We want to add a micro linear servo to our range, for people who build ultra-light indoor and park-flyer model aircraft. It pushes and pulls a control surface in a straight line. They need at least 8 mm of throw, done in 0.15 s on a 3.7 V cell while pushing 100 g. It should hold its position against that load without drawing motor current, and survive a jammed surface while the pilot keeps the stick over. Weight matters most: 2.6 g at the very most, lead included. Leaving the lead aside, it has to fit in 25 x 15 x 10 mm.

The airframes have two posts, 2 mm across and 14.2 mm apart, tapped for 1.2 mm screws. The post height can suit you. Pushrods are bent piano wire of 0.4, 0.5 or 0.6 mm. Power and signal come from the receiver through a three-way JST SH plug with 1.0 mm pitch: one lithium cell, 3.2 to 4.2 V, no more than 0.5 A per servo, and the usual 1 to 2 ms pulse every 20 ms. Give it at least 200 mm of lead. It lives inside the fuselage, out of the rain, but it will see damp air and anything from -10 to 45 °C.

Plan on 100,000 a year. We make miniature drive parts, so small mouldings and fine screws are home ground, but our moulds can have only one moving side action each. The bench people can solder and drive screws; they can't set clearances by hand on every unit.

---

**What 100 g in 0.15 s asks of a motor**

The load is 0.98 N and the speed 8 / 0.15 = 53 mm/s, so the output is only 0.05 W. The other cases shape the design more: holding without current, a jam at 4.2 V, and 2.6 g in all.

**A screw beside the motor**

| Choice | Option | Worked at the brief's limits | Result |
|---|---|---|---|
| Output | Spur train and swinging arm | 8 mm at ±45° needs a 5.7 mm arm; the load puts 5.5 mN·m back into gears that can run backwards | Needs holding current |
| | Lead screw and slider | Lead angle is below the friction angle | Chosen |
| Motor place | In line with the screw | 11 mm motor + 5.3 mm slider + 8 mm throw = 24.3 mm, leaving 0.7 mm for bearings, walls and coupling | Too long |
| | Beside the screw, one gear pair | 22.1 mm overall | Chosen |
| Body | Closed case, 0.5 mm walls | A 22 x 13.7 x 9 mm box has about 1,250 mm² of wall, so its nylon adds 0.7 g to 2.3 g | Too heavy |
| | Circuit board as base, open frame on top | 2.3 g | Chosen |
| Position | Count motor turns | Loses its place at power-off | Rejected |
| | Wiper on a carbon track | Reads the slider itself | Chosen |

**Motor, gears and screw as one sum**

The motor is a 4 x 11 mm coreless type, 10 ohm, 75,000 rpm at 3.7 V. Its constant is 3.7 V / 7,854 rad/s = 0.47 mN·m/A, so it stalls at 0.37 A and 0.174 mN·m.

The screw is M1.4 with a 0.3 mm lead. With thread friction of 0.15 it needs 0.6 x tan(4.5° + 9.8°) = 0.153 mN·m per newton, say 0.16 with the bearings. The gears are 10 and 36 teeth, a ratio of 3.6, so one motor turn moves the slider 0.083 mm.

- Needed at the motor, with 80% efficiency: 0.98 x 0.16 / 3.6 / 0.8 = 0.054 mN·m.
- Available at 53 mm/s (38,400 rpm): 0.174 x (1 - 38.4 / 75) = 0.085 mN·m.
- Jam at 4.2 V: 0.198 x 3.6 x 0.8 / 0.16 = 3.6 N. This is the steady load for every part in the thrust path. A dry thread at 3.7 V should still give about 2 N if nothing tilts the nut.

The lead angle is atan(0.3 / (π x 1.2)) = 4.5°, against a friction angle of atan(0.15 / cos 30°) = 9.8° on the thread's sloping flanks, so the screw holds the load.

M1.4 also suits assembly. Its nut has a 1.1 mm core hole, which lets the 0.97 mm journal and 0.92 mm gear seat pass through.

**Centres fixed by one moulding**

The can's radius of 2.0 and half the 3.55 mm screw housing put the axes 3.8 mm apart. At module 0.165 the gears fit that distance. One nylon frame holds both shafts, so nobody sets the mesh. The bearing hole at the gear end is drilled and reamed from the motor's bed, within 0.02 mm of its place. The pinion is 1.9 mm wide and the wheel 0.75 mm, so end float doesn't lose the mesh.

**Thrust goes to one end**

A plain thrust collar at 0.65 mm mean radius would add 0.98 x 0.15 x 0.65 = 0.096 mN·m at the screw. The motor would then need 0.088 mN·m, which leaves nothing of its 0.085. A 1 x 3 x 1 mm ball bearing takes the thrust instead, between a shoulder and four heat-staked lugs.

The gear end runs in a plain 1.0 mm hole and is free lengthwise. Damp may lengthen the 16.3 mm of nylon between the two by 1%, or 0.16 mm. The gear's hub stands 0.4 mm off the wall to allow for it.

**Slider, pushrod and track**

The slider is its own nut. A 0.9 mm tab rises through a 1.05 mm slot, which stops it turning. Its holes of 0.5, 0.6 and 0.7 mm give each pushrod wire 0.1 mm of clearance.

Four bronze fingers bridge a carbon strip and a collector strip on the board. The contact point runs from x = 5.75 to 14.85 mm, on strips that run from 5.0 to 15.4 mm.

**Pieces and how they are made**

| Piece | Material | Process | What the process asks |
|---|---|---|---|
| Board | FR4 | Etched, routed, parts reflowed | Rounded inside corners |
| Frame | PA6 | Moulded, one side pin; one hole drilled and reamed; lugs staked | Hoops open toward the board, 1° draft |
| Slider | PA6 | Moulded, tapped | One core pin for the nut |
| Gear, pinion | PA6 | Moulded | Bores on core pins |
| Lead screw | Brass C260 | Cold headed, rolled, ground | Stepped diameters |
| Retainer | Brass C360 | Turned | Bore drilled from one end |
| Wiper | Phosphor bronze, 0.05 mm | Stamped, gold-flashed | 0.2 mm bend radii |

Bought in: motor, ball bearing, four 0.8 x 2.8 mm tapping screws, plug and contacts, wire, electronic parts, label, solder and adhesive. The two strips are screen-printed inks.

**Wires and jam protection**

Three 0.55 mm wires are soldered at the board's far end. A blob of adhesive round them takes the strain, and leaves the ground joint half bare. The motor's two leads loop over to pads near the long edge. The controller and H-bridge go under the board, within 1.3 mm, so the airframe's posts must be taller than that. The model keeps this height free, but doesn't have the parts themselves yet.

The front mounting hole is 2.1 mm from the nearest frame screw. Above the board, a 1.8 mm mounting-screw head then clears the 1.7 mm boss by 2.1 - 0.9 - 0.85 = 0.35 mm. Below it, the 2 mm post clears the frame screw's 1.5 mm head by the same. At 1.8 mm between centres only 0.05 mm would be left, and the mounting screw's play in its hole can use that up.

When the wiper stands still under drive, the controller is to power the motor for 0.3 s in every 3 s. At 4.2 V that is 1.76 W x 0.1 = 0.18 W on average.

**Building it, and repairing it**

1. Press the pinion on the motor. Slide the motor in from the far end, under two hoops that grip it by 0.04 mm, and glue it.
2. Press bearing and retainer on the screw. Stake the wiper to the slider.
3. Drop the slider into the upturned frame and turn the screw through it. Seat the bearing, stake the lugs and press on the gear.
4. Set the printed board on two moulded pegs and drive four screws.
5. Solder the motor leads and the lead, which already has its plug, add the adhesive, then the label.

The glued motor and staked bearing mean that a worn servo is replaced whole.

**Check against the brief**

| Target | Verdict |
|---|---|
| 8 mm throw | Met: 9.1 mm |
| 100 g at 53 mm/s, 3.7 V | Missed as drawn: 0.054 of 0.085 mN·m needed before friction from the nut's tilt, about 0.095 with it |
| Holds without motor current | 4.5° against 9.8°; to be tested under vibration |
| Survives a jam | To be tested, with the controller's limit working |
| 2.6 g with lead | Met: 2.3 g |
| 25 x 15 x 10 mm | Met: 22.1 x 13.7 x about 9 mm, over the motor's lead loops |
| 0.5 A | Motor stalls at 0.42 A on 4.2 V, and at about 0.48 A at -10 °C, where its winding falls to 8.8 ohm. Reversed at full speed it could take (4.2 + 4.2) / 10 = 0.84 A, so the firmware must brake it first; total to be tested |
| Posts 14.2 mm apart | Met: holes 14.2 mm apart, with 0.35 mm clear beside the front post and its screw head |
| Pushrod wires | Holes fit all three. A straight pushrod must leave at the far end: the wheel reaches 3.1 mm above the screw axis, and the holes are at 2.75 mm |
| Receiver plug, supply and pulse | Plug met; control to be tested |
| 200 mm lead | Met: about 230 mm |
| -10 to 45 °C, damp | To be tested |
| One side action per mould | Met: one side pin each for frame and slider, none for gear and pinion |
| No clearances set by hand | Met: gear centres fixed by the frame |
| 100,000 a year | Processes chosen for it; output to be tested |

One weak spot I can't accept. The pushrod pulls 2.75 mm above the screw. That moment, 0.98 x 2.75 = 2.7 mN·m, tilts the nut and presses it sideways on the thread. The friction isn't in the torque sum and uses up the margin. The 4.2 mm nut bears 2.7 / 4.2 = 0.64 N at each end, which adds 2 x 0.64 x 0.15 x 0.6 = 0.116 mN·m at the screw. The motor then needs (0.157 + 0.116) / 3.6 / 0.8 = 0.095 mN·m.

Before release, frame and board must guide the slider between them, clear of the printed strips, so that the thread no longer takes the tilt, and the 100 g stroke must be timed at 3.7 V. Its room and its fit have to be worked out: the strips leave only 0.25 mm between them and 0.025 mm at each wall, and the guide must have less play than the thread. The model doesn't have this guide yet: in it, the thread still takes the tilt.

One weak spot I accept: the slot and gears are open to dust.

Still open, and to be settled before release:

- The jam limit depends on firmware that is still to be written.
- If the slider hits the gear-end wall at full speed, I estimate 23 to 26 N on the lugs, which should bear 30 to 40 N. Both figures need a test, and so do the ball bearing and the retainer's press fit, which takes the blow at the other end of travel.
- The fingers have 0.275 mm of strip beside them, and play and print error can use about 0.24 mm.
- As drawn, the fingers just reach the strips. The extra set for contact pressure must be fixed on first samples.

design.py (build123d, millimetres) builds the pieces and their assembly, and ends with product, the parts list, where each made piece names the folder of its shop programs. Its other words: bodies: what moves as one, the first standing still; joins: how the copies of a body hold; joints: a tree, each at 0 in the pose drawn; flexible: thin and springy; stops: copies that meet at the end of a range; couples: gears, screws, belts and cables; cables: drawn only; order: each copy with the way it comes from, and how far; show: about six seconds of the product at work; stands: false if it is held, hung or bolted down; mounted: what a wall, door or bench holds; set: formed after fitting; part_of: the larger machine; in_place: wound, tied or threaded where it sits; yearly: how many are made in a year; spec: the ratings, loads, sizes and flows of such a product; drives: what moves each axis; tools: tool points with their payload; tolerances: datums, sizes and fits that matter, by piece. Part 1 of 2:

FILE: design.py
"""Open-frame micro linear servo: a coreless motor turns a lead screw through one spur stage, and the screw moves a slider.

X runs along the screw away from the gears, Y is 0 on the screw, and heights on the servo are from the top of its board.
"""
from math import acos, cos, pi, radians, sin, tan

from build123d import *


# Axes
STROKE = 9.1
AXIS_Z = 2.5  # screw and motor above the board
MOTOR_Y = -3.8  # centre distance of the gears
SLIDER_X = 10.5
DRAFT = 1

# Board
BOARD_L, BOARD_T = 16.9, 0.8
BOARD_FAR_Y = 3.9
BOARD_NEAR_Y, EAR_Y, EAR_L = -8.3, -9.8, 2.8
MOUNT_D, MOUNT_INSET = 1.3, 1.35
MOUNT_HEAD_D = 1.8  # M1.2 precision screws with the small pan head (JCIS 10-70, No. 0, type 1), into posts 2 across
ROUTER_R, BOARD_CORNER_R = 0.5, 0.2
UNDERSIDE = 1.3  # height of the parts under the board
BOARD_Z = UNDERSIDE + BOARD_T
MOUNT_HOLES = [(x, EAR_Y + MOUNT_INSET) for x in (MOUNT_INSET, BOARD_L - MOUNT_INSET)]
MOTOR_PADS = [(10.25, -7.3), (12.45, -7.3)]  # white lead, black lead
LEAD_PADS = [(15.6, -6.5 + 1.15 * k) for k in range(3)]  # ground, plus, pulse
LEAD_HOLE_D = 0.5
STALL_ON, STALL_PERIOD = 0.3, 3  # seconds: the controller's limit on a blocked motor

# Position sensor
TRACK_X0, TRACK_X1, TRACK_W = 5.0, 15.4, 1.15
TRACK_Y = 0.7  # carbon on one side of the screw, collector on the other
TRACK_T = 0.06  # 0.015 of ink, on bare laminate or on copper; both strips are drawn at one height

# Frame: screw housing and bearing block
HOUSING_L, HOUSING_W, HOUSING_H, HOUSING_R = 16.1, 3.55, 4.35, 1.0
BLOCK_X0, BLOCK_X1, BLOCK_W, BLOCK_H, BLOCK_R = 15.7, 17.9, 4.2, 4.5, 1.9
BLOCK_FOOT_Y, BLOCK_FOOT_H = -2.6, 1.1
BLOCK_HOLLOW_D = 4.1  # lets the motor by on its way in
EDGE_R = 0.25
WAY_X0, WAY_X1, WAY_W, WAY_H = 0.7, 15.6, 2.6, 3.75  # the slider's room
MID_X = (WAY_X0 + WAY_X1) / 2
WAY_R = 0.6
SLOT_L, SLOT_W = 14.7, 1.05
WINDOW_W, WINDOW_DRAFT = 2.5, 3  # over the bearing
JOURNAL_HOLE_D, JOURNAL_L, JOURNAL_PAD_Z = 1.0, 1.15, 1.65  # the front wall is thicker above the slider's foot
SLEEVE_HOLE_D, SEAT_D, SEAT_MOUTH_D, SEAT_LEAD_IN = 2.0, 2.98, 3.1, 0.3  # the bearing is pushed in from the far end, against a shoulder
LUG_ANGLES, LUG_W, LUG_REACH, LUG_T = (50, 130, 230, 310), 1.3, 0.24, 0.27  # heat-staked over the bearing's outer ring

# Frame: motor cradle, hoops and bosses
CRADLE_X0, CRADLE_X1, CRADLE_Y, CRADLE_H, CRADLE_R = 0.5, 12.6, -6.3, 2.0, 0.8
NOTCH_D = 2.3  # in the front wall, for pinion and nose
HOOP_XS, HOOP_W, HOOP_R = (3.05, 9.05), 1.6, 2.4
HOOP_GRIP, HOOP_LEAD_IN = 0.04, 0.3  # the hoops press the can down into its bed
HOOP_EDGE_R = 0.15
BED_D = 4.04  # room for the glue on both sides of the can
HOOP_WEB_H = 4.15
BRIDGE_H, BRIDGE_W, BRIDGE_T, BRIDGE_SLOPE = 2.85, 1.3, 0.45, 55
SHUT_OFF = 3  # lean of the hoops' side faces, where core and cavity meet
BOSS_R, BLEND_R, PILOT_D = 0.85, 0.7, 0.6
PILOT_MOUTH_D, FAR_BOSS_Y = 0.9, 2.5
BOSSES = [(1.35, -6.35),
          (8.35, -6.55),  # 0.2 further out, clear of the mould's core under the hoop
          (1.35, FAR_BOSS_Y), (14.6, FAR_BOSS_Y)]
DOWELS = [(3.0, FAR_BOSS_Y), (12.9, FAR_BOSS_Y)]  # moulded pegs set the frame over the tracks: the first in a slot, the second in a hole
DOWEL_D, DOWEL_L, DOWEL_POINT, DOWEL_PAD_H = 0.95, 0.75, 0.3, 0.7
DOWEL_HOLE_D, DOWEL_SLOT_L = 1.0, 1.3
FRAME_SCREW_D, FRAME_SCREW_L, SCREW_HEAD_D, SCREW_HEAD_H = 0.8, BOARD_T + CRADLE_H, 1.5, 0.66  # the points end level with the bosses
SCREW_HOLE_D = 1.0

# Coreless motor 4 x 11
MOTOR_X, MOTOR_D, MOTOR_L = 1.0, 4.0, 11.0
NECK_D, NECK_L, NOSE_D, NOSE_L, SHAFT_D, SHAFT_L = 1.7, 0.4, 1.5, 0.8, 0.7, 2.95
SHAFT_PLAY = 0.01  # in the sintered bush
CAN_T, CAP_FLANGE, CAP_L = 0.2, 0.4, 2.0
TUBE_D, MAGNET_D, MAGNET_FRONT, MAGNET_REAR = 1.2, 2.7, -0.6, -7.6
WINDING_D, WINDING_T, DISC_FRONT, DISC_REAR = 3.4, 0.25, -8.0, -8.6
COMMUTATOR_D, COMMUTATOR_REAR = 1.1, -10.0
SHAFT_KNURL_D, SHAFT_KNURL_Z, SHAFT_KNURL_L = 0.73, 1.2, 1.4  # crests of the straight knurl under the pinion
MOTOR_WIRE_D = 0.45
MOTOR_TERMINALS = [(0.5, 0.95), (-0.8, 0.7)]  # white, black: across and above the shaft

# Spur stage. The wheel's teeth are long, and the pinion's roots are cut deep for them.
# Contact ratio 1.44 as it runs (centres 3.82), and 1.13 with all tolerances, play and run-out outward (3.88); it still has backlash at 3.77.
MODULE, PRESSURE_ANGLE, ROOT_R = 0.165, 20, 0.05
PINION_TEETH, PINION_SHIFT, PINION_D, PINION_ROOT_D, PINION_W, PINION_X = 10, 0.4, 2.12, 1.3, 1.9, -1.9
GEAR_TEETH, GEAR_SHIFT, GEAR_D, GEAR_ROOT_D, GEAR_W, GEAR_X = 36, -0.6, 6.2, 5.36, 0.75, -1.6
HUB_D, HUB_L = 2.0, 1.2  # stays clear of the frame, which grows with damp and warmth
GEAR_HOLE_D = 0.7
GEAR_BORE, GEAR_BORE_L, GEAR_LEAD_IN = 0.83, 1.0, 1.15  # pressed on the screw's knurl
PINION_LEAD_IN = 0.85
RATIO = GEAR_TEETH / PINION_TEETH

# Lead screw, ball bearing 681 (ISO 15: 1 x 3 x 1) and retainer
SCREW_D, LEAD = 1.4, 0.3  # M1.4 (ISO 261): gear seat and journal must pass the nut's core hole of 1.1
SCREW_X0, PILOT_TIP_D, PIP_D, PIP_L = -1.85, 0.65, 0.4, 0.2
SCREW_X1, BLANK_D, STEP_L, POINT = 18.7, 1.2, 0.2, 0.12
JOURNAL_D, JOURNAL_X1, THREAD_X0, THREAD_X1 = 0.97, 1.5, 1.75, 15.35  # the journal runs on past the front wall, so the ball bearing alone locates the screw
COLLAR_D, COLLAR_L = 1.6, 0.4  # the shoulder for the bearing's inner ring
KNURL_D, KNURL_PITCH = 0.92, 0.16  # crests of both straight knurls; they pass the journal's hole and the bearing's bore
BEARING_X, BEARING_W = 16.3, 1.0
BEARING_BORE, BEARING_D = 1.0, 3.0
INNER_RING_D, OUTER_RING_BORE, BALL_D, BALLS = 1.6, 2.4, 0.6, 6
RETAINER_D, RETAINER_L, CONE_L, TIP_D = 1.6, 2.8, 1.2, 0.6
RETAINER_BORE, RETAINER_DEPTH, RETAINER_LEAD_IN, TIP_R = 0.85, 1.6, 1.1, 0.2

# Slider, from the screw's axis
TAB_L, TAB_T, TAB_TOP, TAB_R = 4.2, 0.9, 3.6, 0.9
LINK_Z, LINK_PITCH, LINK_HOLES = 2.75, 1.0, (0.5, 0.6, 0.7)  # for piano-wire pushrods
NUT_W, NUT_TOP, NUT_R, NUT_MOUTH_D = 2.3, 1.15, 0.9, 1.7
FOOT_L, FOOT_W, FOOT_TOP, FOOT_BOTTOM = 5.3, 2.3, -1.0, -1.6
PEG_XS, PEG_D, PEG_TIP_D, STAKE_D, STAKE_H = (-2.1, -1.1), 0.55, 0.45, 0.9, 0.25  # tapered pegs centre the wiper without play

# Wiper, from the root of its fingers
WIPER_X, WIPER_T, WIPER_BASE_L, WIPER_HOLE_D = -0.5, 0.05, 2.1, PEG_D
FINGER_W, FINGER_GAP, FINGER_SLOPE, TIP_SLOPE, TIP_L, WIPER_BEND_R = 0.25, 0.1, 17, 30, 0.3, 0.2
SLIT_IN = 0.15  # the slits run on past the bend
FINGER_YS = [side * TRACK_Y + k * (FINGER_W + FINGER_GAP) / 2 for side in (-1, 1) for k in (-1, 1)]
WIPER_W = FINGER_YS[-1] - FINGER_YS[0] + FINGER_W
WIPER_RISE = AXIS_Z + FOOT_BOTTOM - TRACK_T
FINGER_L = (WIPER_RISE - WIPER_T - (2 * WIPER_BEND_R + WIPER_T) * (1 - cos(radians(FINGER_SLOPE)))) / sin(radians(FINGER_SLOPE))

# Solder and strain relief
DOME_D, DOME_H, FILLET_D = 1.8, 0.85, 1.0
BLOB_CENTRE = (14.9, -4.45)
BLOB_OUTLINE = [(-2.0, -1.1), (-0.9, -2.1), (0.6, -2.05), (1.7, -1.9), (1.85, -0.2), (1.2, 1.4), (0.1, 2.4), (-1.5, 2.3), (-2.0, 0.8)]
BLOB_LEVELS = [(0, 1.0, 0), (0.7, 0.97, 0), (1.4, 0.86, 0.15), (2.0, 0.66, 0.55), (2.45, 0.38, 1.15), (2.65, 0.12, 1.5)]  # height, size, lean toward the housing
BLOB_CREEP = [(1, 0.95), (2, 0.7)]  # pole, and how far up its bend the compound covers it

# Lead: three twisted wires, coiled
WIRE_D, WIRE_BEND_R, WIRE_RISE = 0.55, 1.7, 80
TWIST_R, TWIST_PITCH = 0.36, -9.3  # left-handed
LEAD_WAY = [(20.0, -5.5, 3.6), (23.6, -6.5, 3.6), (27.4, -7.9, 3.6), (31.2, -9.4, 3.5), (35.6, -11.5, 3.2), (40.3, -12.8, 2.9),
            (44.8, -12.8, 2.6), (49.9, -10.3, 1.8), (54.6, -6.7, 1.1), (57.4, -2.2, 0.8), (57.1, 2.2, 0.9), (55.1, 6.1, 1.4),
            (51.8, 8.8, 2.4), (48.0, 9.6, 3.7), (43.7, 7.7, 4.5), (40.3, 5.6, 4.7), (37.5, 2.9, 4.3), (35.5, -0.7, 3.4),
            (35.3, -4.2, 2.5), (36.8, -7.8, 1.7), (39.5, -10.9, 1.1), (43.8, -12.5, 0.8), (48.6, -12.1, 1.1), (52.9, -9.8, 1.7),
            (56.5, -5.7, 2.1), (58.5, -0.6, 2.2), (57.6, 3.6, 2.3), (55.7, 6.5, 2.8), (52.7, 8.6, 3.9), (48.8, 9.6, 5.3),
            (44.3, 8.7, 6.3), (41.0, 6.7, 6.3), (37.9, 5.1, 5.6), (35.3, 2.7, 4.2), (33.2, -0.8, 3.0), (32.8, -4.2, 2.0),
            (34.5, -7.9, 1.3), (37.2, -11.5, 1.1), (41.0, -14.1, 1.4), (45.6, -14.8, 2.1), (50.4, -12.9, 2.8), (54.4, -8.8, 3.4),
            (57.4, -3.6, 3.7), (58.2, 1.0, 3.8), (57.0, 4.3, 3.7), (54.0, 5.7, 3.6), (50.5, 6.7, 3.4), (47.2, 7.7, 3.2),
            (43.0, 8.6, 3.0)]
WHITE_WAY = [(*MOTOR_PADS[0], 0.6), (10.3, -6.95, 1.8), (10.4, -6.55, 2.9), (11.1, -6.4, 4.1), (12.6, -6.75, 6.2), (13.1, -5.5, 6.5), (13.3, -3.9, 5.1), (13.1, -3.3, 3.8)]
BLACK_WAY = [(*MOTOR_PADS[1], 0.6), (12.35, -6.5, 1.9), (11.9, -6.05, 3.2), (11.0, -5.5, 4.6), (10.4, -4.4, 6.5), (11.0, -3.4, 6.6), (12.0, -3.6, 5.4), (12.8, -4.4, 4.7), (13.1, -4.7, 3.7)]

# Plug: JST SH, three poles, from its mating face
PLUG_PITCH, PLUG_L, PLUG_W, PLUG_H, PLUG_EAR_W, PLUG_EAR_L = 1.0, 5.0, 4.0, 2.8, 5.0, 0.9
CONTACT_X, CONTACT_L, CONTACT_W, CONTACT_Z0, CONTACT_Z1 = 0.45, 3.9, 0.66, 0.8, 2.35
PLUG_WINDOW_X, PLUG_WINDOW_L, LANCE_L, PLUG_WIRE_Z = 1.25, 0.7, 2.5, 1.45
PLUG_AT = Location((34.6, 7.1, 0.35), (9, -9, 17))

# Flag label, in section across the lead
LABEL_W, LABEL_T, LABEL_R = 3.8, 0.08, 0.68
LABEL_WAY = [(0, 0.72), (1.2, 0.4), (2.4, -0.5), (3.6, -1.2), (4.35, -0.2), (3.9, 3.0), (3.3, 5.4), (2.7, 7.2)]
LABEL_FROM, LABEL_TO = LEAD_WAY[31], LEAD_WAY[30]

BASE = (Align.CENTER, Align.CENTER, Align.MIN)
TOP = (Align.CENTER, Align.CENTER, Align.MAX)


def turned(*outline):
    """A half section through (radius, height) points, to revolve about Z."""
    with BuildSketch(Plane.XZ) as section:
        Polygon(*outline, align=None)
    return section.sketch


def plan(x0, x1, y0, y1):
    """A rectangle on the board's top."""
    with BuildSketch() as outline:
        with Locations(((x0 + x1) / 2, (y0 + y1) / 2)):
            Rectangle(x1 - x0, y1 - y0)
    return outline.sketch


def board_outline():
    with BuildSketch() as outline:
        Polygon((0, EAR_Y), (EAR_L, EAR_Y), (EAR_L, BOARD_NEAR_Y), (BOARD_L - EAR_L, BOARD_NEAR_Y), (BOARD_L - EAR_L, EAR_Y),
                (BOARD_L, EAR_Y), (BOARD_L, BOARD_FAR_Y), (0, BOARD_FAR_Y), align=None)
        low, inside, high = outline.vertices().group_by(Axis.Y)
        fillet(inside, ROUTER_R)
        fillet([v for v in outline.vertices() if v in low + high], BOARD_CORNER_R)
    return outline.sketch


def make_board():
    with BuildPart() as board:
        extrude(board_outline(), BOARD_T, dir=(0, 0, 1))
        for places, diameter in ((MOUNT_HOLES, MOUNT_D), (BOSSES, SCREW_HOLE_D), (LEAD_PADS, LEAD_HOLE_D), (DOWELS[1:], DOWEL_HOLE_D)):
            with Locations(*places):
                Hole(diameter / 2)
        with BuildSketch():
            with Locations(DOWELS[0]):
                SlotOverall(DOWEL_SLOT_L, DOWEL_HOLE_D)
        extrude(amount=BOARD_T, mode=Mode.SUBTRACT)
    return board.part


def make_track():
    """A printed strip of the position sensor."""
    with BuildPart() as track:
        extrude(plan(TRACK_X0, TRACK_X1, -TRACK_W / 2, TRACK_W / 2), TRACK_T)
    return track.part


def vault(x0, x1, width, height, radius):
    """A drafted block along the screw with a rounded top."""
    with BuildPart() as block:
        extrude(plan(x0, x1, -width / 2, width / 2), height, taper=DRAFT)
        fillet(block.edges().filter_by(Axis.X).group_by(Axis.Z)[-1], radius)
    return block.part


def bridge_points(height, width):
    """The raised bridge on a hoop, from the motor's axis."""
    foot = width / 2 + 1 / tan(radians(BRIDGE_SLOPE))
    return [(-foot, height - 1), (foot, height - 1), (width / 2, height), (-width / 2, height)]


def hoop_slab(x):
    """The tapered slice of the frame that one hoop takes."""
    lean = tan(radians(SHUT_OFF))
    top = AXIS_Z + BRIDGE_H + 0.5
    low, high = HOOP_W / 2 + lean * HOOP_WEB_H, HOOP_W / 2 - lean * (top - HOOP_WEB_H)
    with BuildPart() as slab:
        with BuildSketch(Plane.XZ):
            Polygon((x - low, 0), (x + low, 0), (x + high, top), (x - high, top), align=None)
        extrude(amount=-2 * MOTOR_Y)
    return slab.part


def hoop(x):
    """A hoop with its bridge and its web to the housing, still solid."""
    with BuildPart() as ring:
        with BuildSketch(Plane.YZ.offset(x)) as section:
            with Locations((MOTOR_Y, AXIS_Z)):
                Circle(HOOP_R)
                Polygon(*bridge_points(BRIDGE_H, BRIDGE_W), align=None)
            Polygon((MOTOR_Y - HOOP_R, 0), (-1, 0), (-1, HOOP_WEB_H), (MOTOR_Y, HOOP_WEB_H), (MOTOR_Y, AXIS_Z), (MOTOR_Y - HOOP_R, AXIS_Z), align=None)
            fillet(section.vertices().filter_by_position(Axis.Y, HOOP_WEB_H + 0.1, 2 * HOUSING_H), 0.4)
        extrude(amount=HOOP_W, both=True)
        add(hoop_slab(x), mode=Mode.INTERSECT)
        sides = ring.faces().sort_by(Axis.X)
        fillet([edge for side in (sides[0], sides[-1]) for edge in side.edges() if edge.center().Z > 0.1 and edge.center().Y < -WAY_W / 2], HOOP_EDGE_R)
    return ring.part


def hoop_room(x):
    """The room under a hoop. It is open to the board, so that the hoops are moulded without a side core."""
    with BuildPart() as room:
        with BuildSketch(Plane.YZ.offset(x)) as section:
            with Locations((MOTOR_Y, AXIS_Z)):
                Polygon(*bridge_points(BRIDGE_H - BRIDGE_T, BRIDGE_W - BRIDGE_T), align=None)
            with Locations((MOTOR_Y, AXIS_Z - HOOP_GRIP)):
                Circle(MOTOR_D / 2)
                Rectangle(MOTOR_D, AXIS_Z - HOOP_GRIP, align=(Align.CENTER, Align.MAX))
            fillet(section.vertices().group_by(Axis.Y)[-1], 0.2)
        extrude(amount=HOOP_W, both=True)
        # the crown rises toward the rear, as a lead-in for the can
        with BuildSketch(Plane.YZ.offset(x + HOOP_W / 2 - HOOP_LEAD_IN)):
            with Locations((MOTOR_Y, AXIS_Z - HOOP_GRIP)):
                Circle(MOTOR_D / 2)
        extrude(amount=HOOP_W / 2, dir=(4, 0, 1))
        add(hoop_slab(x), mode=Mode.INTERSECT)
    return room.part


def slideway():
    """The slider's room, open to the board. At the gear end it leaves a pad that lengthens the plain bearing."""
    with BuildPart() as room:
        add(vault(WAY_X0, WAY_X1, WAY_W, WAY_H, WAY_R))
        with Locations((0, 0, JOURNAL_PAD_Z)):
            Box(2 * JOURNAL_L, HOUSING_W, WAY_H, align=BASE, mode=Mode.SUBTRACT)
    return room.part


def bearing_bore():
    """The way for the screw's collar, the shoulder and the seat with its lead-in, from the slider's room outward."""
    with BuildPart() as bore:
        with BuildSketch(Plane.XY.offset(AXIS_Z)):
            Polygon((BEARING_X - BEARING_W, 0), (BLOCK_X1, 0), (BLOCK_X1, SEAT_MOUTH_D / 2), (BLOCK_X1 - SEAT_LEAD_IN, SEAT_D / 2), (BEARING_X, SEAT_D / 2),
                    (BEARING_X, SLEEVE_HOLE_D / 2), (BEARING_X - BEARING_W, SLEEVE_HOLE_D / 2), align=None)
        revolve(axis=Axis((0, 0, AXIS_Z), (1, 0, 0)))
    return bore.part


def pilot_hole(x, y):
    """For a frame screw, with its lead-in at the foot."""
    with BuildPart() as hole:
        with Locations((x, y)):
            Cylinder(PILOT_D / 2, CRADLE_H, align=BASE)
            Cone(PILOT_MOUTH_D / 2, PILOT_D / 2, PILOT_MOUTH_D - PILOT_D, align=BASE)
    return hole.part


def motor_way(x0, x1, diameter, z):
    """A trough along the motor, open upward."""
    with BuildPart() as trough:
        with BuildSketch(Plane.YZ.offset(x0)):
            with Locations((MOTOR_Y, z)):
                Circle(diameter / 2)
                Rectangle(diameter, BLOCK_H, align=(Align.CENTER, Align.MIN))
        extrude(amount=x1 - x0)
    return trough.part


def bearing_block():
    """An arch on a foot, hollowed on one side to let the motor by."""
    with BuildPart() as block:
        add(vault(BLOCK_X0, BLOCK_X1, BLOCK_W, BLOCK_H, BLOCK_R))
        fillet(block.faces().sort_by(Axis.X)[-1].edges().filter_by(lambda edge: edge.center().Z > 0.1), EDGE_R)
        with BuildSketch() as foot:
            add(plan(BLOCK_X0, BLOCK_X1, BLOCK_FOOT_Y, 0))
            fillet(foot.vertices().group_by(Axis.Y)[0], EDGE_R)
        extrude(amount=BLOCK_FOOT_H, taper=DRAFT)
        add(motor_way(BLOCK_X0, BLOCK_X1, BLOCK_HOLLOW_D, AXIS_Z), mode=Mode.SUBTRACT)
    return block.part


def cradle():
    """The motor's bed with its two screw bosses. The motor is pushed along it until it meets the front wall."""
    (front_x, boss_y), (rear_x, _) = BOSSES[:2]
    with BuildPart() as bed:
        with BuildSketch() as outline:
            add(plan(CRADLE_X0, CRADLE_X1, CRADLE_Y, -WAY_W / 2))
            fillet(outline.vertices().group_by(Axis.Y)[0].sort_by(Axis.X)[-1], CRADLE_R)
            add(plan(CRADLE_X0, front_x, boss_y, CRADLE_Y))
            with Locations(*BOSSES[:2]):
                Circle(BOSS_R)
            fillet(outline.vertices().filter_by(lambda v: abs(v.Y - CRADLE_Y) < 0.01 and front_x < v.X < rear_x + 2 * BOSS_R), BLEND_R)
        extrude(amount=CRADLE_H)
        draft(bed.faces().filter_by(Plane.XY, reverse=True), Plane.XY, DRAFT)
        fillet(bed.edges().group_by(Axis.Z)[-1].filter_by(lambda edge: edge.center().Y < -WAY_W), 0.15)
        add(motor_way(MOTOR_X, CRADLE_X1, BED_D, AXIS_Z + (BED_D - MOTOR_D) / 2), mode=Mode.SUBTRACT)
        with BuildSketch(Plane.YZ):
            with Locations((MOTOR_Y, AXIS_Z)):
                Circle(NOTCH_D / 2)
        extrude(amount=MOTOR_X, mode=Mode.SUBTRACT)
    return bed.part


def far_boss(x, y):
    with BuildPart() as boss:
        with BuildSketch():
            add(plan(x - BOSS_R, x + BOSS_R, WAY_W / 2, y))
            with Locations((x, y)):
                Circle(BOSS_R)
        extrude(amount=CRADLE_H, taper=DRAFT)
        fillet(boss.edges().group_by(Axis.Z)[-1], 0.15)
    return boss.part


def dowel(x, y, boss_x):
    """A peg under a low pad, which runs on to the nearest screw boss."""
    reach = BOSS_R if x > boss_x else -BOSS_R
    with BuildPart() as peg:
        with BuildSketch() as pad:
            add(plan(*sorted((boss_x, x + reach)), WAY_W / 2, y + BOSS_R - EDGE_R))
            fillet(pad.vertices().group_by(Axis.Y)[-1].sort_by_distance((x + reach, y))[0], EDGE_R)
        extrude(amount=DOWEL_PAD_H, taper=DRAFT)
        with Locations((x, y)):
            Cylinder(DOWEL_D / 2, DOWEL_L, align=TOP)
        chamfer(peg.edges().sort_by(Axis.Z)[0], DOWEL_POINT / 2, DOWEL_POINT, reference=peg.faces().sort_by(Axis.Z)[0])
    return peg.part


def make_frame(drilled=True, staked=True):
    with BuildPart() as frame:
        # screw housing, rounded at the gear end
        add(vault(0, HOUSING_L, HOUSING_W, HOUSING_H, HOUSING_R))
        fillet(frame.faces().sort_by(Axis.X)[0].edges().filter_by(lambda edge: edge.center().Z > 0.1), EDGE_R)
        add(bearing_block())
        add(cradle())
        for (boss_x, y), (peg_x, _) in zip(BOSSES[2:], DOWELS):
            add(far_boss(boss_x, y))
            add(dowel(peg_x, y, boss_x))
        for x in HOOP_XS:
            add(hoop(x))
            add(hoop_room(x), mode=Mode.SUBTRACT)
        add(slideway(), mode=Mode.SUBTRACT)
        # slot for the slider's tab
        with BuildSketch(Plane.XY.offset(WAY_H)):
            with Locations((MID_X, 0)):
                RectangleRounded(SLOT_L, SLOT_W, 0.45)
        extrude(amount=HOUSING_H - WAY_H, mode=Mode.SUBTRACT)
        # ball bearing's seat, and the window over it
        add(bearing_bore(), mode=Mode.SUBTRACT)
        with BuildSketch(Plane.XY.offset(BLOCK_H)):
            add(plan(BEARING_X, BEARING_X + BEARING_W, -WINDOW_W / 2, WINDOW_W / 2))
        extrude(amount=AXIS_Z - BLOCK_H, taper=WINDOW_DRAFT, mode=Mode.SUBTRACT)
        for x, y in BOSSES:
            add(pilot_hole(x, y), mode=Mode.SUBTRACT)
        if drilled:
            with Locations(Plane((0, 0, AXIS_Z), z_dir=(1, 0, 0))):
                Cylinder(JOURNAL_HOLE_D / 2, JOURNAL_L, align=BASE, mode=Mode.SUBTRACT)
        if staked:
            # a hot punch shaves four lugs off the seat's mouth and presses them on the outer ring
            ring = BEARING_X + BEARING_W
            for x, depth, mode in ((ring, LUG_T, Mode.ADD), (ring + LUG_T, BLOCK_X1 - ring - LUG_T, Mode.SUBTRACT)):
                with BuildSketch(Plane((x, 0, AXIS_Z), x_dir=(0, 1, 0), z_dir=(1, 0, 0))):
                    for angle in LUG_ANGLES:
                        Rectangle(BEARING_D, LUG_W, rotation=angle, align=(Align.MIN, Align.CENTER))
                    Circle(SEAT_D / 2 + LUG_REACH, mode=Mode.INTERSECT)
                    Circle(SEAT_D / 2 - LUG_REACH, mode=Mode.SUBTRACT)
                extrude(amount=depth, mode=mode)
    return frame.part


def make_frame_screw():
    with BuildPart() as screw:
        Cylinder(SCREW_HEAD_D / 2, SCREW_HEAD_H, align=BASE)
        fillet(screw.edges().sort_by(Axis.Z)[-1], 0.3)
        revolve(turned((0, 0), (0, -FRAME_SCREW_L), (0.1, -FRAME_SCREW_L), (FRAME_SCREW_D / 2, 0.8 * FRAME_SCREW_D - FRAME_SCREW_L), (FRAME_SCREW_D / 2, 0)), Axis.Z)
        with Locations((0, 0, SCREW_HEAD_H)):
            for angle in (0, 90):
                Box(0.9, 0.2, 0.4, rotation=(0, 0, angle), align=TOP, mode=Mode.SUBTRACT)
    return screw.part


def toothed(teeth, shift, tip_d, root_d, first):
    """An involute wheel's outline, with a tooth at the angle first."""
    pitch_r, alpha = MODULE * teeth / 2, radians(PRESSURE_ANGLE)
    base_r, root_r, tip_r = pitch_r * cos(alpha), root_d / 2, tip_d / 2
    at_base = (pi / 2 + 2 * shift * tan(alpha)) / teeth + tan(alpha) - alpha

    def flank(r, side):
        roll = acos(min(base_r / r, 1))
        angle = side * (at_base - tan(roll) + roll)
        return r * cos(angle), r * sin(angle)

    radii = [root_r - 0.02 + (tip_r - root_r + 0.02) * k / 6 for k in range(7)]
    with BuildSketch() as tooth:
        with BuildLine():
            for side in (-1, 1):
                Spline(*[flank(r, side) for r in radii])
            ThreePointArc(flank(tip_r, -1), (tip_r, 0), flank(tip_r, 1))
            Line(flank(radii[0], -1), flank(radii[0], 1))
        make_face()
    with BuildSketch() as outline:
        Circle(root_r)
        with PolarLocations(0, teeth, first):
            add(tooth.sketch)
        fillet(outline.vertices().filter_by(lambda v: Vector(v).length < root_r + 0.001), ROOT_R)
    return outline.sketch


def make_gear():
    with BuildPart() as gear:
        extrude(toothed(GEAR_TEETH, GEAR_SHIFT, GEAR_D, GEAR_ROOT_D, 180 / GEAR_TEETH), GEAR_W, dir=(0, 0, 1))
        with BuildSketch(Plane.XY.offset(GEAR_W)):
            Circle(HUB_D / 2)
        extrude(amount=HUB_L - GEAR_W, taper=DRAFT)
        with Locations((0, 0, HUB_L)):
            CounterSinkHole(GEAR_BORE / 2, GEAR_LEAD_IN / 2, GEAR_BORE_L, 60)
        Hole(GEAR_HOLE_D / 2)
    return gear.part


def make_pinion():
    with BuildPart() as pinion:
        extrude(toothed(PINION_TEETH, PINION_SHIFT, PINION_D, PINION_ROOT_D, 90), PINION_W, dir=(0, 0, 1))
        with Locations((0, 0, PINION_W)):
            CounterSinkHole(SHAFT_D / 2, PINION_LEAD_IN / 2, counter_sink_angle=90)
    return pinion.part


def make_lead_screw():
    # thread and knurls are drawn plain, at their crests
    seat, hub, ring = GEAR_X + HUB_L - GEAR_BORE_L, GEAR_X + HUB_L, BEARING_X + BEARING_W
    tip = [(0, SCREW_X0), (PIP_D, SCREW_X0), (PILOT_TIP_D, SCREW_X0 + PIP_L), (PILOT_TIP_D, seat)]
    gear_seat = [(KNURL_D - POINT, seat), (KNURL_D, seat + POINT), (KNURL_D, hub - STEP_L)]
    journal = [(JOURNAL_D, hub), (JOURNAL_D, JOURNAL_X1)]
    thread = [(BLANK_D, THREAD_X0), (SCREW_D, THREAD_X0 + STEP_L), (SCREW_D, THREAD_X1 - STEP_L), (BLANK_D, THREAD_X1)]
    collar = [(BLANK_D, BEARING_X - COLLAR_L), (COLLAR_D, BEARING_X - COLLAR_L), (COLLAR_D, BEARING_X)]
    bearing_seat = [(BEARING_BORE, BEARING_X), (BEARING_BORE, ring - STEP_L)]
    retainer_seat = [(KNURL_D, ring), (KNURL_D, SCREW_X1 - POINT), (KNURL_D - 2 * POINT, SCREW_X1), (0, SCREW_X1)]
    with BuildPart() as screw:
        revolve(turned(*[(diameter / 2, x - SCREW_X0) for diameter, x in tip + gear_seat + journal + thread + collar + bearing_seat + retainer_seat]), Axis.Z)
    return screw.part


def make_retainer():
    with BuildPart() as retainer:
        Cylinder(RETAINER_D / 2, RETAINER_L - CONE_L, align=BASE)
        with Locations((0, 0, RETAINER_L - CONE_L)):
            Cone(RETAINER_D / 2, TIP_D / 2, CONE_L, align=BASE)
        fillet(retainer.edges().sort_by(Axis.Z)[-1], TIP_R)
        # drilled bore with its point and lead-in
        with Locations(Plane.XY.reverse()):
            CounterSinkHole(RETAINER_BORE / 2, RETAINER_LEAD_IN / 2, RETAINER_DEPTH, 90)
        with Locations((0, 0, RETAINER_DEPTH)):
            Cone(RETAINER_BORE / 2, 0, RETAINER_BORE / 2 / tan(radians(59)), align=BASE, mode=Mode.SUBTRACT)
    return retainer.part


def make_inner_ring():
    with BuildPart() as ring:
        Cylinder(INNER_RING_D / 2, BEARING_W, align=BASE)
        Hole(BEARING_BORE / 2)
        chamfer(ring.edges().filter_by(GeomType.CIRCLE).group_by(SortBy.RADIUS)[0], 0.05)
        with Locations((0, 0, BEARING_W / 2)):
            Torus((BEARING_BORE + BEARING_D) / 4, BALL_D / 2 + 0.01, mode=Mode.SUBTRACT)
    return ring.part


def make_outer_ring():
    # the balls are drawn as part of this ring, without their cage
    with BuildPart() as ring:
        Cylinder(BEARING_D / 2, BEARING_W, align=BASE)
        chamfer(ring.edges().filter_by(GeomType.CIRCLE), 0.05)
        Hole(OUTER_RING_BORE / 2)
        with Locations((0, 0, BEARING_W / 2)):
            with PolarLocations((BEARING_BORE + BEARING_D) / 4, BALLS):
                Sphere(BALL_D / 2, rotation=(0, 0, 180))
    return ring.part


def nut_mouth():
    """The countersink where the screw enters the nut, down to the thread's core."""
    with BuildPart() as mouth:
        with Locations(Plane.YZ.offset(TAB_L / 2)):
            Cone((SCREW_D - LEAD) / 2, NUT_MOUTH_D / 2, (NUT_MOUTH_D - SCREW_D + LEAD) / 2, align=TOP)
    return mouth.part


def make_slider(staked=True):
    """Foot, nut and tab. The pegs under the foot are moulded as cones and melted over the wiper."""
    with BuildPart() as slider:
        with BuildSketch(Plane.XZ) as side:
            Rectangle(TAB_L, TAB_TOP, align=(Align.CENTER, Align.MIN))
            fillet(side.vertices().group_by(Axis.Y)[-1], TAB_R)
        extrude(amount=TAB_T / 2, both=True)
        fillet(slider.edges().filter_by(lambda edge: abs(edge.center().Y) > 0.1 and edge.center().Z > 0.1), 0.2)
        with BuildPart() as nut:
            with Locations((0, 0, FOOT_TOP)):
                Box(TAB_L, NUT_W, NUT_TOP - FOOT_TOP, align=BASE)
            fillet(nut.edges().filter_by(Axis.X).group_by(Axis.Z)[-1], NUT_R)
        with BuildSketch(Plane.XY.offset(FOOT_BOTTOM)):
            RectangleRounded(FOOT_L, FOOT_W, 0.2)
        extrude(amount=FOOT_TOP - FOOT_BOTTOM)
        with Locations(*[(x, 0, FOOT_BOTTOM) for x in PEG_XS]):
            Cylinder(PEG_D / 2, WIPER_T, align=TOP)
            with Locations((0, 0, -WIPER_T)):
                if staked:
                    Cylinder(STAKE_D / 2, STAKE_H, align=TOP)
                else:
                    Cone(PEG_TIP_D / 2, PEG_D / 2, STAKE_H * (2 * STAKE_D / (PEG_D + PEG_TIP_D)) ** 2, align=TOP)
        with BuildSketch(Plane.XZ):
            for k, diameter in enumerate(LINK_HOLES):
                with Locations(((k - 1) * LINK_PITCH, LINK_Z)):
                    Circle(diameter / 2)
        extrude(amount=TAB_T, both=True, mode=Mode.SUBTRACT)
        with BuildSketch(Plane.YZ):
            Circle(SCREW_D / 2)
        extrude(amount=TAB_L / 2, both=True, mode=Mode.SUBTRACT)
        add(nut_mouth(), mode=Mode.SUBTRACT)
    return slider.part


def make_wiper():
    """Lying on its back: the base on z = 0, and the fingers rising to the tracks."""
    with BuildPart() as wiper:
        with BuildSketch(Plane.XZ):
            with BuildLine():
                for height, first_r, second_r in ((0, WIPER_BEND_R + WIPER_T, WIPER_BEND_R), (WIPER_T, WIPER_BEND_R, WIPER_BEND_R + WIPER_T)):
                    base = Line((-WIPER_BASE_L, height), (0, height))
                    root = JernArc(base @ 1, (1, 0), first_r, FINGER_SLOPE)
                    finger = PolarLine(root @ 1, FINGER_L, FINGER_SLOPE)
                    heel = JernArc(finger @ 1, finger % 1, second_r, -FINGER_SLOPE - TIP_SLOPE)
                    tip = PolarLine(heel @ 1, TIP_L, -TIP_SLOPE)
                PolarLine(tip @ 1, WIPER_T, -90 - TIP_SLOPE)
                Line((-WIPER_BASE_L, 0), (-WIPER_BASE_L, WIPER_T))
            make_face()
        extrude(amount=WIPER_W / 2, both=True)
        with BuildSketch():
            for left, right in zip(FINGER_YS, FINGER_YS[1:]):
                with Locations((-SLIT_IN, (left + right) / 2)):
                    SlotOverall(2 * FINGER_L, right - left - FINGER_W, align=(Align.MIN, Align.CENTER))
            with Locations(*[(x - WIPER_X, 0) for x in PEG_XS]):
                Circle(WIPER_HOLE_D / 2)
        extrude(amount=2 * WIPER_RISE, mode=Mode.SUBTRACT)
    return wiper.part


# The motor's parts have the can's front face on z = 0 and the shaft toward +z.
def make_motor_can():
    with BuildPart() as can:
        Cylinder(MOTOR_D / 2, MOTOR_L - CAP_FLANGE, align=TOP)
        fillet(can.edges().sort_by(Axis.Z)[-1], 0.25)
        Cylinder(NECK_D / 2, NECK_L, align=BASE)
        fillet(can.edges().sort_by(Axis.Z)[-1], 0.1)
        with Locations((0, 0, -CAN_T)):
            Cylinder(MOTOR_D / 2 - CAN_T, MOTOR_L, align=TOP, mode=Mode.SUBTRACT)
        Hole(TUBE_D / 2)
    return can.part


def make_motor_bush():
    """The nose and the bearing tube that carries the magnet."""
    with BuildPart() as bush:
        with Locations((0, 0, NECK_L)):
            Cylinder(NOSE_D / 2, NOSE_L - NECK_L, align=BASE)
            chamfer(bush.edges().sort_by(Axis.Z)[-1], 0.15)
            Cylinder(TUBE_D / 2, NECK_L - MAGNET_REAR, align=TOP)
        Hole((SHAFT_D + SHAFT_PLAY) / 2)
    return bush.part


def make_motor_magnet():
    with BuildPart() as magnet:
        with Locations((0, 0, MAGNET_FRONT)):
            Cylinder(MAGNET_D / 2, MAGNET_FRONT - MAGNET_REAR, align=TOP)
        Hole(TUBE_D / 2)
    return magnet.part


def make_motor_cap():
    """With its two brushes and the sockets of its leads."""
    with BuildPart() as cap:
        with Locations((0, 0, -MOTOR_L)):
            Cylinder(MOTOR_D / 2, CAP_FLANGE, align=BASE)
            Cylinder(MOTOR_D / 2 - CAN_T, CAP_L, align=BASE)
            with Locations(*[(up, across) for across, up in MOTOR_TERMINALS]):
                Cylinder(MOTOR_WIRE_D / 2 + 0.03, CAP_FLANGE, align=BASE, mode=Mode.SUBTRACT)
        with Locations((0, 0, COMMUTATOR_REAR - 0.05)):
            Cylinder(WINDING_D / 2 - WINDING_T, CAP_L, align=BASE, mode=Mode.SUBTRACT)
        with Locations((0, 0, COMMUTATOR_REAR + 0.5)):
            with PolarLocations(COMMUTATOR_D / 2 + 0.04, 2):
                with Locations((0, 0.6)):
                    Box(0.06, 1.8, 0.4)
    return cap.part


def make_motor_shaft():
    with BuildPart() as shaft:
        with Locations((0, 0, SHAFT_L)):
            Cylinder(SHAFT_D / 2, SHAFT_L - COMMUTATOR_REAR, align=TOP)
        chamfer(shaft.edges().sort_by(Axis.Z)[-1], 0.1)
        with Locations((0, 0, SHAFT_KNURL_Z)):  # the knurl is drawn as a plain band
            Cylinder(SHAFT_KNURL_D / 2, SHAFT_KNURL_L, align=BASE)
    return shaft.part


def make_motor_winding():
    """The hollow winding on its disc and commutator."""
    outside, inside = WINDING_D / 2, WINDING_D / 2 - WINDING_T
    with BuildPart() as winding:
        revolve(turned((inside, MAGNET_FRONT), (inside, DISC_FRONT), (SHAFT_D / 2, DISC_FRONT), (SHAFT_D / 2, COMMUTATOR_REAR), (COMMUTATOR_D / 2, COMMUTATOR_REAR),
                       (COMMUTATOR_D / 2, DISC_REAR), (outside, DISC_REAR), (outside, MAGNET_FRONT)), Axis.Z)
    return winding.part


def make_solder_dome():
    with BuildPart() as dome:
        with BuildSketch(Plane.XZ):
            Ellipse(DOME_D / 2, DOME_H)
            Rectangle(DOME_D, 2 * DOME_H, align=Align.MIN, mode=Mode.INTERSECT)
        revolve(axis=Axis.Z)
        with Locations((0, 0, DOME_H / 2)):
            Cylinder(MOTOR_WIRE_D / 2 + 0.02, DOME_H, align=BASE, mode=Mode.SUBTRACT)
    return dome.part


def make_solder_fillet():
    with BuildPart() as joint:
        Sphere(FILLET_D / 2, arc_size1=0, align=BASE)
        Hole(WIRE_D / 2 + 0.02)
    return joint.part


def wire_root(x, y):
    """Where a wire of the lead rises from its pad and bends away from the servo."""
    with BuildLine(Plane.XZ.offset(-y)) as root:
        JernArc((x, 0), (0, 1), WIRE_BEND_R, -WIRE_RISE)
    return root.edge()


def make_strain_relief():
    with BuildPart() as blob:
        for height, size, lean in BLOB_LEVELS:
            with BuildSketch(Plane.XY.offset(height)):
                with BuildLine():
                    Spline(*[(BLOB_CENTRE[0] + size * x, BLOB_CENTRE[1] + lean + size * y) for x, y in BLOB_OUTLINE], periodic=True)
                make_face()
        loft()
        # the compound creeps up the two inner wires, and leaves the ground joint half bare
        for pole, reach in BLOB_CREEP:
            root = wire_root(*LEAD_PADS[pole])
            for share, radius in ((0.4, 0.95), (0.7, 0.62), (1, 0.38)):
                with BuildSketch(Plane(root @ (share * reach), x_dir=(0, 1, 0), z_dir=root % (share * reach))):
                    Circle(radius)
            loft()
        for x, y in LEAD_PADS:
            with Locations((x, y)):
                Sphere(FILLET_D / 2, mode=Mode.SUBTRACT)
            with BuildSketch():
                with Locations((x, y)):
                    Circle(WIRE_D / 2 + 0.05)
            revolve(axis=Axis((x + WIRE_BEND_R, y, 0), (0, 1, 0)), revolution_arc=90, mode=Mode.SUBTRACT)
    return blob.part


def make_plug():
    with BuildPart() as plug:
        with BuildSketch() as outline:
            add(plan(0, PLUG_L, -PLUG_W / 2, PLUG_W / 2))
            Polygon((PLUG_L, -PLUG_EAR_W / 2), (PLUG_L, PLUG_EAR_W / 2), (PLUG_L - PLUG_EAR_L / 2, PLUG_EAR_W / 2), (PLUG_L - PLUG_EAR_L, PLUG_W / 2),
                    (PLUG_L - PLUG_EAR_L, -PLUG_W / 2), (PLUG_L - PLUG_EAR_L / 2, -PLUG_EAR_W / 2), align=None)
        extrude(amount=PLUG_H)
        chamfer(plug.faces().sort_by(Axis.X)[0].edges(), 0.25)
        # the keys along the sides are what is left of the full width
        with Locations(*[(0, side * PLUG_W / 2, 0) for side in (-1, 1)]):
            Box(2 * (PLUG_L - PLUG_EAR_L), 0.5, 0.9, align=BASE, mode=Mode.SUBTRACT)
        with GridLocations(0, PLUG_PITCH, 1, 3):
            with Locations((CONTACT_X, 0, CONTACT_Z0)):
                Box(PLUG_L, CONTACT_W, CONTACT_Z1 - CONTACT_Z0, align=(Align.MIN, Align.CENTER, Align.MIN), mode=Mode.SUBTRACT)
            with Locations((0, 0, PLUG_WIRE_Z)):
                Box(2 * CONTACT_X, 0.4, 0.8, mode=Mode.SUBTRACT)  # the header's pin goes in here
            with Locations((PLUG_WINDOW_X, 0, CONTACT_Z1)):
                Box(PLUG_WINDOW_L, CONTACT_W, PLUG_H, align=BASE, mode=Mode.SUBTRACT)
        # slits between the three lances that latch the contacts
        with Locations((PLUG_WINDOW_X + LANCE_L / 2, 0, CONTACT_Z1 + 0.1)):
            with GridLocations(0, PLUG_PITCH, 1, 4):
                Box(LANCE_L, 0.14, PLUG_H, align=BASE, mode=Mode.SUBTRACT)
    return plug.part


def make_contact():
    with BuildPart() as contact:
        with Locations((CONTACT_X, 0, CONTACT_Z0)):
            Box(CONTACT_L, CONTACT_W, CONTACT_Z1 - CONTACT_Z0, align=(Align.MIN, Align.CENTER, Align.MIN))
        with Locations((PLUG_WINDOW_X, 0, CONTACT_Z1)):
            Box(PLUG_WINDOW_L - 0.1, CONTACT_W - 0.2, 0.3, align=BASE)  # the tang that the lance holds
        with Locations((CONTACT_X, 0, PLUG_WIRE_Z)):
            Box(3.6, 0.25, 0.9, mode=Mode.SUBTRACT)
        with BuildSketch(Plane.YZ.offset(CONTACT_X + CONTACT_L)):
            with Locations((0, PLUG_WIRE_Z)):
                Circle(WIRE_D / 2 + 0.01)
        extrude(amount=-1.5, mode=Mode.SUBTRACT)  # crimp barrel
    return contact.part


def make_label():
    with BuildPart() as label:
        with BuildSketch():
            with BuildLine():
                middle = Spline(*LABEL_WAY, tangents=((1, 0), (-0.35, 1)), mode=Mode.PRIVATE)
                sides = [Spline(*[middle @ (k / 24) + (middle % (k / 24)).rotate(Axis.Z, 90) * way * LABEL_T * 0.4 for k in range(25)]) for way in (-1, 1)]
                for end in (0, 1):
                    Line(sides[0] @ end, sides[1] @ end)
            make_face()
            Circle(LABEL_R + LABEL_T)
            Circle(LABEL_R, mode=Mode.SUBTRACT)
        extrude(amount=LABEL_W / 2, both=True)
    return label.part


def stations(points, first, last):
    """A cable's points, each with the direction it has there."""
    points = [Vector(p) for p in points]
    ways = [Vector(first), *((b - a).normalized() + (c - b).normalized() for a, b, c in zip(points, points[1:], points[2:])), Vector(last)]
    return [["frame", [round(v, 3) for v in p], [round(v, 3) for v in way.normalized()]] for p, way in zip(points, ways)]


def lead_wire(pole):
    """One wire of the lead: from its pad, round the other two along the coil, into its contact."""
    x, y = LEAD_PADS[pole]
    root, way = wire_root(x, y).moved(Location((0, 0, BOARD_Z))), Spline(*LEAD_WAY)
    turns = round(way.length / TWIST_PITCH)
    steps = 6 * abs(turns)
    points = [root @ 0, root @ 0.5, root @ 1]
    for k in range(steps + 1):
        along = way % (k / steps)
        left = Vector(0, 0, 1).cross(along).normalized()
        angle = radians(210 - 120 * pole + 360 * turns * k / steps)
        points.append(way @ (k / steps) + (left * cos(angle) + along.cross(left) * sin(angle)) * TWIST_R)
    plug = Plane(PLUG_AT)
    points += [plug.from_local_coords((depth, (pole - 1) * PLUG_PITCH, PLUG_WIRE_Z)) for depth in (PLUG_L + 0.6, PLUG_L - 0.2, CONTACT_X + CONTACT_L - 1.2)]
    return stations(points, (0, 0, 1), -plug.x_dir)


def motor_wire(way, terminal):
    across, up = terminal
    rear = MOTOR_X + MOTOR_L
    points = [*way, *((x, MOTOR_Y + across, AXIS_Z + up) for x in (rear + 0.3, rear - 0.3))]
    return stations([(x, y, BOARD_Z + z) for x, y, z in points], (0, 0, 1), (-1, 0, 0))


def on_board(x=0, y=0, z=0, turn=(0, 0, 0)):
    return Location((x, y, BOARD_Z + z), turn)


def on_screw(x):
    return on_board(x, 0, AXIS_Z, (0, 90, 0))

if __name__ == "__main__":
    motor = on_board(MOTOR_X, MOTOR_Y, AXIS_Z, (0, -90, 0))
    label_axis = Vector(LABEL_TO) - Vector(LABEL_FROM)
    label_at = Plane((Vector(LABEL_FROM) + Vector(LABEL_TO)) / 2, x_dir=Vector(0, 0, 1).cross(label_axis), z_dir=label_axis).location
    track, frame_screw, dome, solder_fillet, contact = make_track(), make_frame_screw(), make_solder_dome(), make_solder_fillet(), make_contact()
    assembly = Compound(children=[
        on_board(z=-BOARD_T) * make_board(),  # Board-1
        on_board(y=-TRACK_Y) * track,  # Carbon track-1
        on_board(y=TRACK_Y) * track,  # Collector strip-1
        on_board() * make_frame(),  # Frame-1
        *[on_board(x, y, -BOARD_T, (180, 0, 0)) * frame_screw for x, y in BOSSES],  # Frame screw
        motor * make_motor_can(),  # Motor can-1
        motor * make_motor_bush(),  # Motor bush-1
        motor * make_motor_magnet(),  # Motor magnet-1
        motor * make_motor_cap(),  # Motor end cap-1
        motor * make_motor_shaft(),  # Motor shaft-1
        motor * make_motor_winding(),  # Motor winding-1
        on_board(PINION_X, MOTOR_Y, AXIS_Z, (0, 90, 0)) * make_pinion(),  # Pinion-1
        on_screw(GEAR_X) * make_gear(),  # Gear-1
        on_screw(SCREW_X0) * make_lead_screw(),  # Lead screw-1
        on_screw(BEARING_X) * make_inner_ring(),  # Bearing inner ring-1
        on_screw(BEARING_X) * make_outer_ring(),  # Bearing outer ring-1
        on_screw(BEARING_X + BEARING_W) * make_retainer(),  # Retainer-1
        on_board(SLIDER_X, 0, AXIS_Z) * make_slider(),  # Slider-1
        on_board(SLIDER_X + WIPER_X, 0, AXIS_Z + FOOT_BOTTOM, (180, 0, 0)) * make_wiper(),  # Wiper-1
        *[on_board(x, y) * dome for x, y in MOTOR_PADS],  # Motor solder joint
        *[on_board(x, y) * solder_fillet for x, y in LEAD_PADS],  # Lead solder joint
        on_board() * make_strain_relief(),  # Strain relief-1
        PLUG_AT * make_plug(),  # Plug housing-1
        *[PLUG_AT * Location((0, (pole - 1) * PLUG_PITCH, 0)) * contact for pole in range(3)],  # Plug contact
        label_at * make_label(),  # Label-1
    ])

MOTOR = "coreless DC motor 4 x 11, knurled shaft 0.7, 3.7 V, 10 ohm, 75000 rpm"
BEARING = "ball bearing 681, 1 x 3 x 1"
PLUG = "JST SH plug, 3 poles, 1.0 mm pitch, 1 A: housing SHR-03V-S-B with crimp contacts SSH-003T"
NYLON = "#dededd plastic"
RATED_FORCE, STALL_FORCE, JAM_FORCE = 0.98, 2.0, 3.6  # stall with a dry thread at 3.7 V, and with a greased one at 4.2 V
SCREW_AXIS = [MID_X, 0, BOARD_Z + AXIS_Z]
LINK_POINT = [SLIDER_X, 0, BOARD_Z + AXIS_Z + LINK_Z]
LOW, HIGH = (round(MID_X - SLIDER_X + way * STROKE / 2, 2) for way in (-1, 1))
MOTOR_PARTS = ["Motor can-1", "Motor bush-1", "Motor magnet-1", "Motor end cap-1", "Motor shaft-1", "Motor winding-1"]
FRAME_SCREWS = [f"Frame screw-{k + 1}" for k in range(len(BOSSES))]
MOTOR_JOINTS = [f"Motor solder joint-{k + 1}" for k in range(len(MOTOR_PADS))]
LEAD_JOINTS = [f"Lead solder joint-{k + 1}" for k in range(len(LEAD_PADS))]
CONTACTS = [f"Plug contact-{k + 1}" for k in range(len(LEAD_PADS))]

product = {
    "name": "Micro linear servo",
    "yearly": 100000,
    "pieces": {
        "Board": {"folder": "board", "material": "FR4", "finish": "#17703f plastic"},
        "Frame": {"folder": "frame", "material": "PA6", "finish": NYLON, "set": True},
        "Gear": {"folder": "gear", "material": "PA6", "finish": NYLON},
        "Pinion": {"folder": "pinion", "material": "PA6", "finish": NYLON},
        "Slider": {"folder": "slider", "material": "PA6", "finish": "#e8e7e4 plastic", "set": True,
                   "threads": [{"male": False, "d": SCREW_D, "pitch": LEAD, "from": [-TAB_L / 2, 0, 0], "to": [TAB_L / 2, 0, 0]}]},
        "Lead screw": {"folder": "lead_screw", "material": "brass C260", "finish": "brass",
                       "threads": [{"male": True, "d": SCREW_D, "pitch": LEAD, "from": [0, 0, THREAD_X0 - SCREW_X0], "to": [0, 0, THREAD_X1 - SCREW_X0]}]},
        "Retainer": {"folder": "retainer", "material": "brass C360", "finish": "brass"},
        "Wiper": {"folder": "wiper", "material": "phosphor bronze", "finish": "gold", "flexible": True},
        # Inks, solder and compound are bought by weight and take their shape on the board
        "Carbon track": {"bought": "carbon resistor ink, screen-printed and cured: linear potentiometer track 5 kohm", "material": "carbon", "finish": "#1c1c1c paint", "grams": 0.001},
        "Collector strip": {"bought": "silver conductor ink, screen-printed and cured", "material": "silver", "finish": "silver", "grams": 0.001},
        "Frame screw": {"bought": f"TAPPING {FRAME_SCREW_D}x{FRAME_SCREW_L:g}", "finish": "blackened steel"},
        "Motor can": {"bought": MOTOR, "material": "steel, nickel plated", "finish": "nickel", "grams": 0.21},
        "Motor bush": {"bought": MOTOR, "material": "sintered bronze", "finish": "bronze", "grams": 0.04},
        "Motor magnet": {"bought": MOTOR, "material": "neodymium magnet", "finish": "steel", "grams": 0.24},
        "Motor end cap": {"bought": MOTOR, "material": "PA6", "finish": "#d5d6d8 plastic", "grams": 0.02},
        "Motor shaft": {"bought": MOTOR, "material": "stainless steel", "finish": "steel", "grams": 0.04},
        "Motor winding": {"bought": MOTOR, "material": "copper", "finish": "copper", "grams": 0.11},
        "Bearing inner ring": {"bought": BEARING, "material": "bearing steel 100Cr6", "finish": "steel", "grams": 0.008},
        "Bearing outer ring": {"bought": BEARING, "material": "bearing steel 100Cr6", "finish": "#4c463e steel", "grams": 0.024},
        "Motor solder joint": {"bought": "solder Sn99.3Cu0.7, flux-cored wire", "material": "tin", "finish": "tin", "grams": 0.013},
        "Lead solder joint": {"bought": "solder Sn99.3Cu0.7, fine flux-cored wire", "material": "tin", "finish": "tin", "grams": 0.001},
        "Strain relief": {"bought": "black wire-tacking adhesive, dispensed", "material": "epoxy resin", "finish": "#0c0c0c plastic", "grams": 0.03},
        "Plug housing": {"bought": PLUG, "material": "PA6", "finish": "#efeeea plastic", "grams": 0.04},
        "Plug contact": {"bought": PLUG, "material": "phosphor bronze", "finish": "tin", "grams": 0.01},
        "Label": {"bought": "self-adhesive polyester flag label", "material": "PET", "finish": "#e6e6e8 plastic", "grams": 0.006, "flexible": True},
    },
    "bodies": {
        "frame": [],
        "slider": ["Slider-1", "Wiper-1"],
        "screw": ["Lead screw-1", "Gear-1", "Retainer-1", "Bearing inner ring-1"],
        "rotor": ["Motor shaft-1", "Motor winding-1", "Pinion-1"],
    },
    "joins": [
        # Both strips are screen-printed and cured on the board, and bond to it by themselves
        ["Carbon track-1", "Board-1", "glue"],
        ["Collector strip-1", "Board-1", "glue"],
        # The hoops hold the can down in its bed, against the front wall, while a drop of thin cyanoacrylate wicks in and sets
        ["Motor can-1", "Frame-1", "glue"],
        ["Frame-1", "Bearing outer ring-1", "stake"],
        # Pinion, gear and retainer each sit on a knurl. The retainer holds the bearing's inner ring against the screw's collar.
        ["Pinion-1", "Motor shaft-1", "press"],
        ["Gear-1", "Lead screw-1", "press"],
        ["Retainer-1", "Lead screw-1", "press"],
        ["Slider-1", "Wiper-1", "stake"],
        *[[joint, "Board-1", "solder"] for joint in MOTOR_JOINTS + LEAD_JOINTS],
        ["Strain relief-1", "Board-1", "glue"],
    ],
    "joints": [
        {"name": "stroke", "type": "slide", "on": "frame", "moves": "slider", "at": [SLIDER_X, 0, BOARD_Z + AXIS_Z], "axis": [1, 0, 0], "range": [LOW, HIGH]},
        {"name": "screw", "type": "hinge", "on": "frame", "moves": "screw", "at": SCREW_AXIS, "axis": [1, 0, 0]},
        {"name": "rotor", "type": "hinge", "on": "frame", "moves": "rotor", "at": [MOTOR_X, MOTOR_Y, BOARD_Z + AXIS_Z], "axis": [1, 0, 0]},
    ],
    # The controller ends the stroke; the frame's end walls stop the slider 0.2 further on
    "stops": [{"joint": "stroke", "at": end, "between": ["Slider-1", "Frame-1"]} for end in (LOW, HIGH)],
    "couples": [
        {"follows": "screw", "drive": "stroke", "ratio": -360 / LEAD, "between": ["Lead screw-1", "Slider-1"]},
        {"follows": "rotor", "drive": "screw", "ratio": -RATIO, "between": ["Pinion-1", "Gear-1"]},
    ],
    # Unloaded, a stroke takes 0.11 s at 3.7 V and 0.095 s at 4.2 V. With a lead angle of 4.5 degrees the screw holds the load without power.
    "drives": [{"joint": "stroke", "by": ["Motor can-1", "Motor shaft-1"], "rated": RATED_FORCE, "peak": STALL_FORCE, "speed": 65, "brake": False}],
    "tools": [{"on": "Slider-1", "at": LINK_POINT, "payload_kg": 0.1}],
    # Supply: one rail, 3.2 to 4.2 V and 0.4 A at stall, from the receiver through the plug: red wire to J1.2, brown wire to J1.1.
    # Command: a pulse of 1 to 2 ms on the orange wire, J1.3, to the controller U1, which is programmed and calibrated at pad TP1.
    # Motor: 0.4 A at stall from the H-bridge U2 (1.8 A; its own cut-outs act only on a short), white lead on M1.1, black lead on M1.2.
    # Stall: while the wiper stands still under drive, U1 powers the motor for only STALL_ON seconds in every STALL_PERIOD: 0.18 W, 35 K of warming.
    # Position: carbon track RV1 across the controller's supply; wiper and collector strip to an analogue input of U1, without a cable.
    "cables": [
        *[{"d": WIRE_D, "finish": colour, "through": lead_wire(pole)} for pole, colour in enumerate(("#87503a plastic", "#dc2230 plastic", "#f27d1e plastic"))],
        {"d": MOTOR_WIRE_D, "finish": "#eeece4 plastic", "through": motor_wire(WHITE_WAY, MOTOR_TERMINALS[0])},
        {"d": MOTOR_WIRE_D, "finish": "#202020 plastic", "through": motor_wire(BLACK_WAY, MOTOR_TERMINALS[1])},
    ],
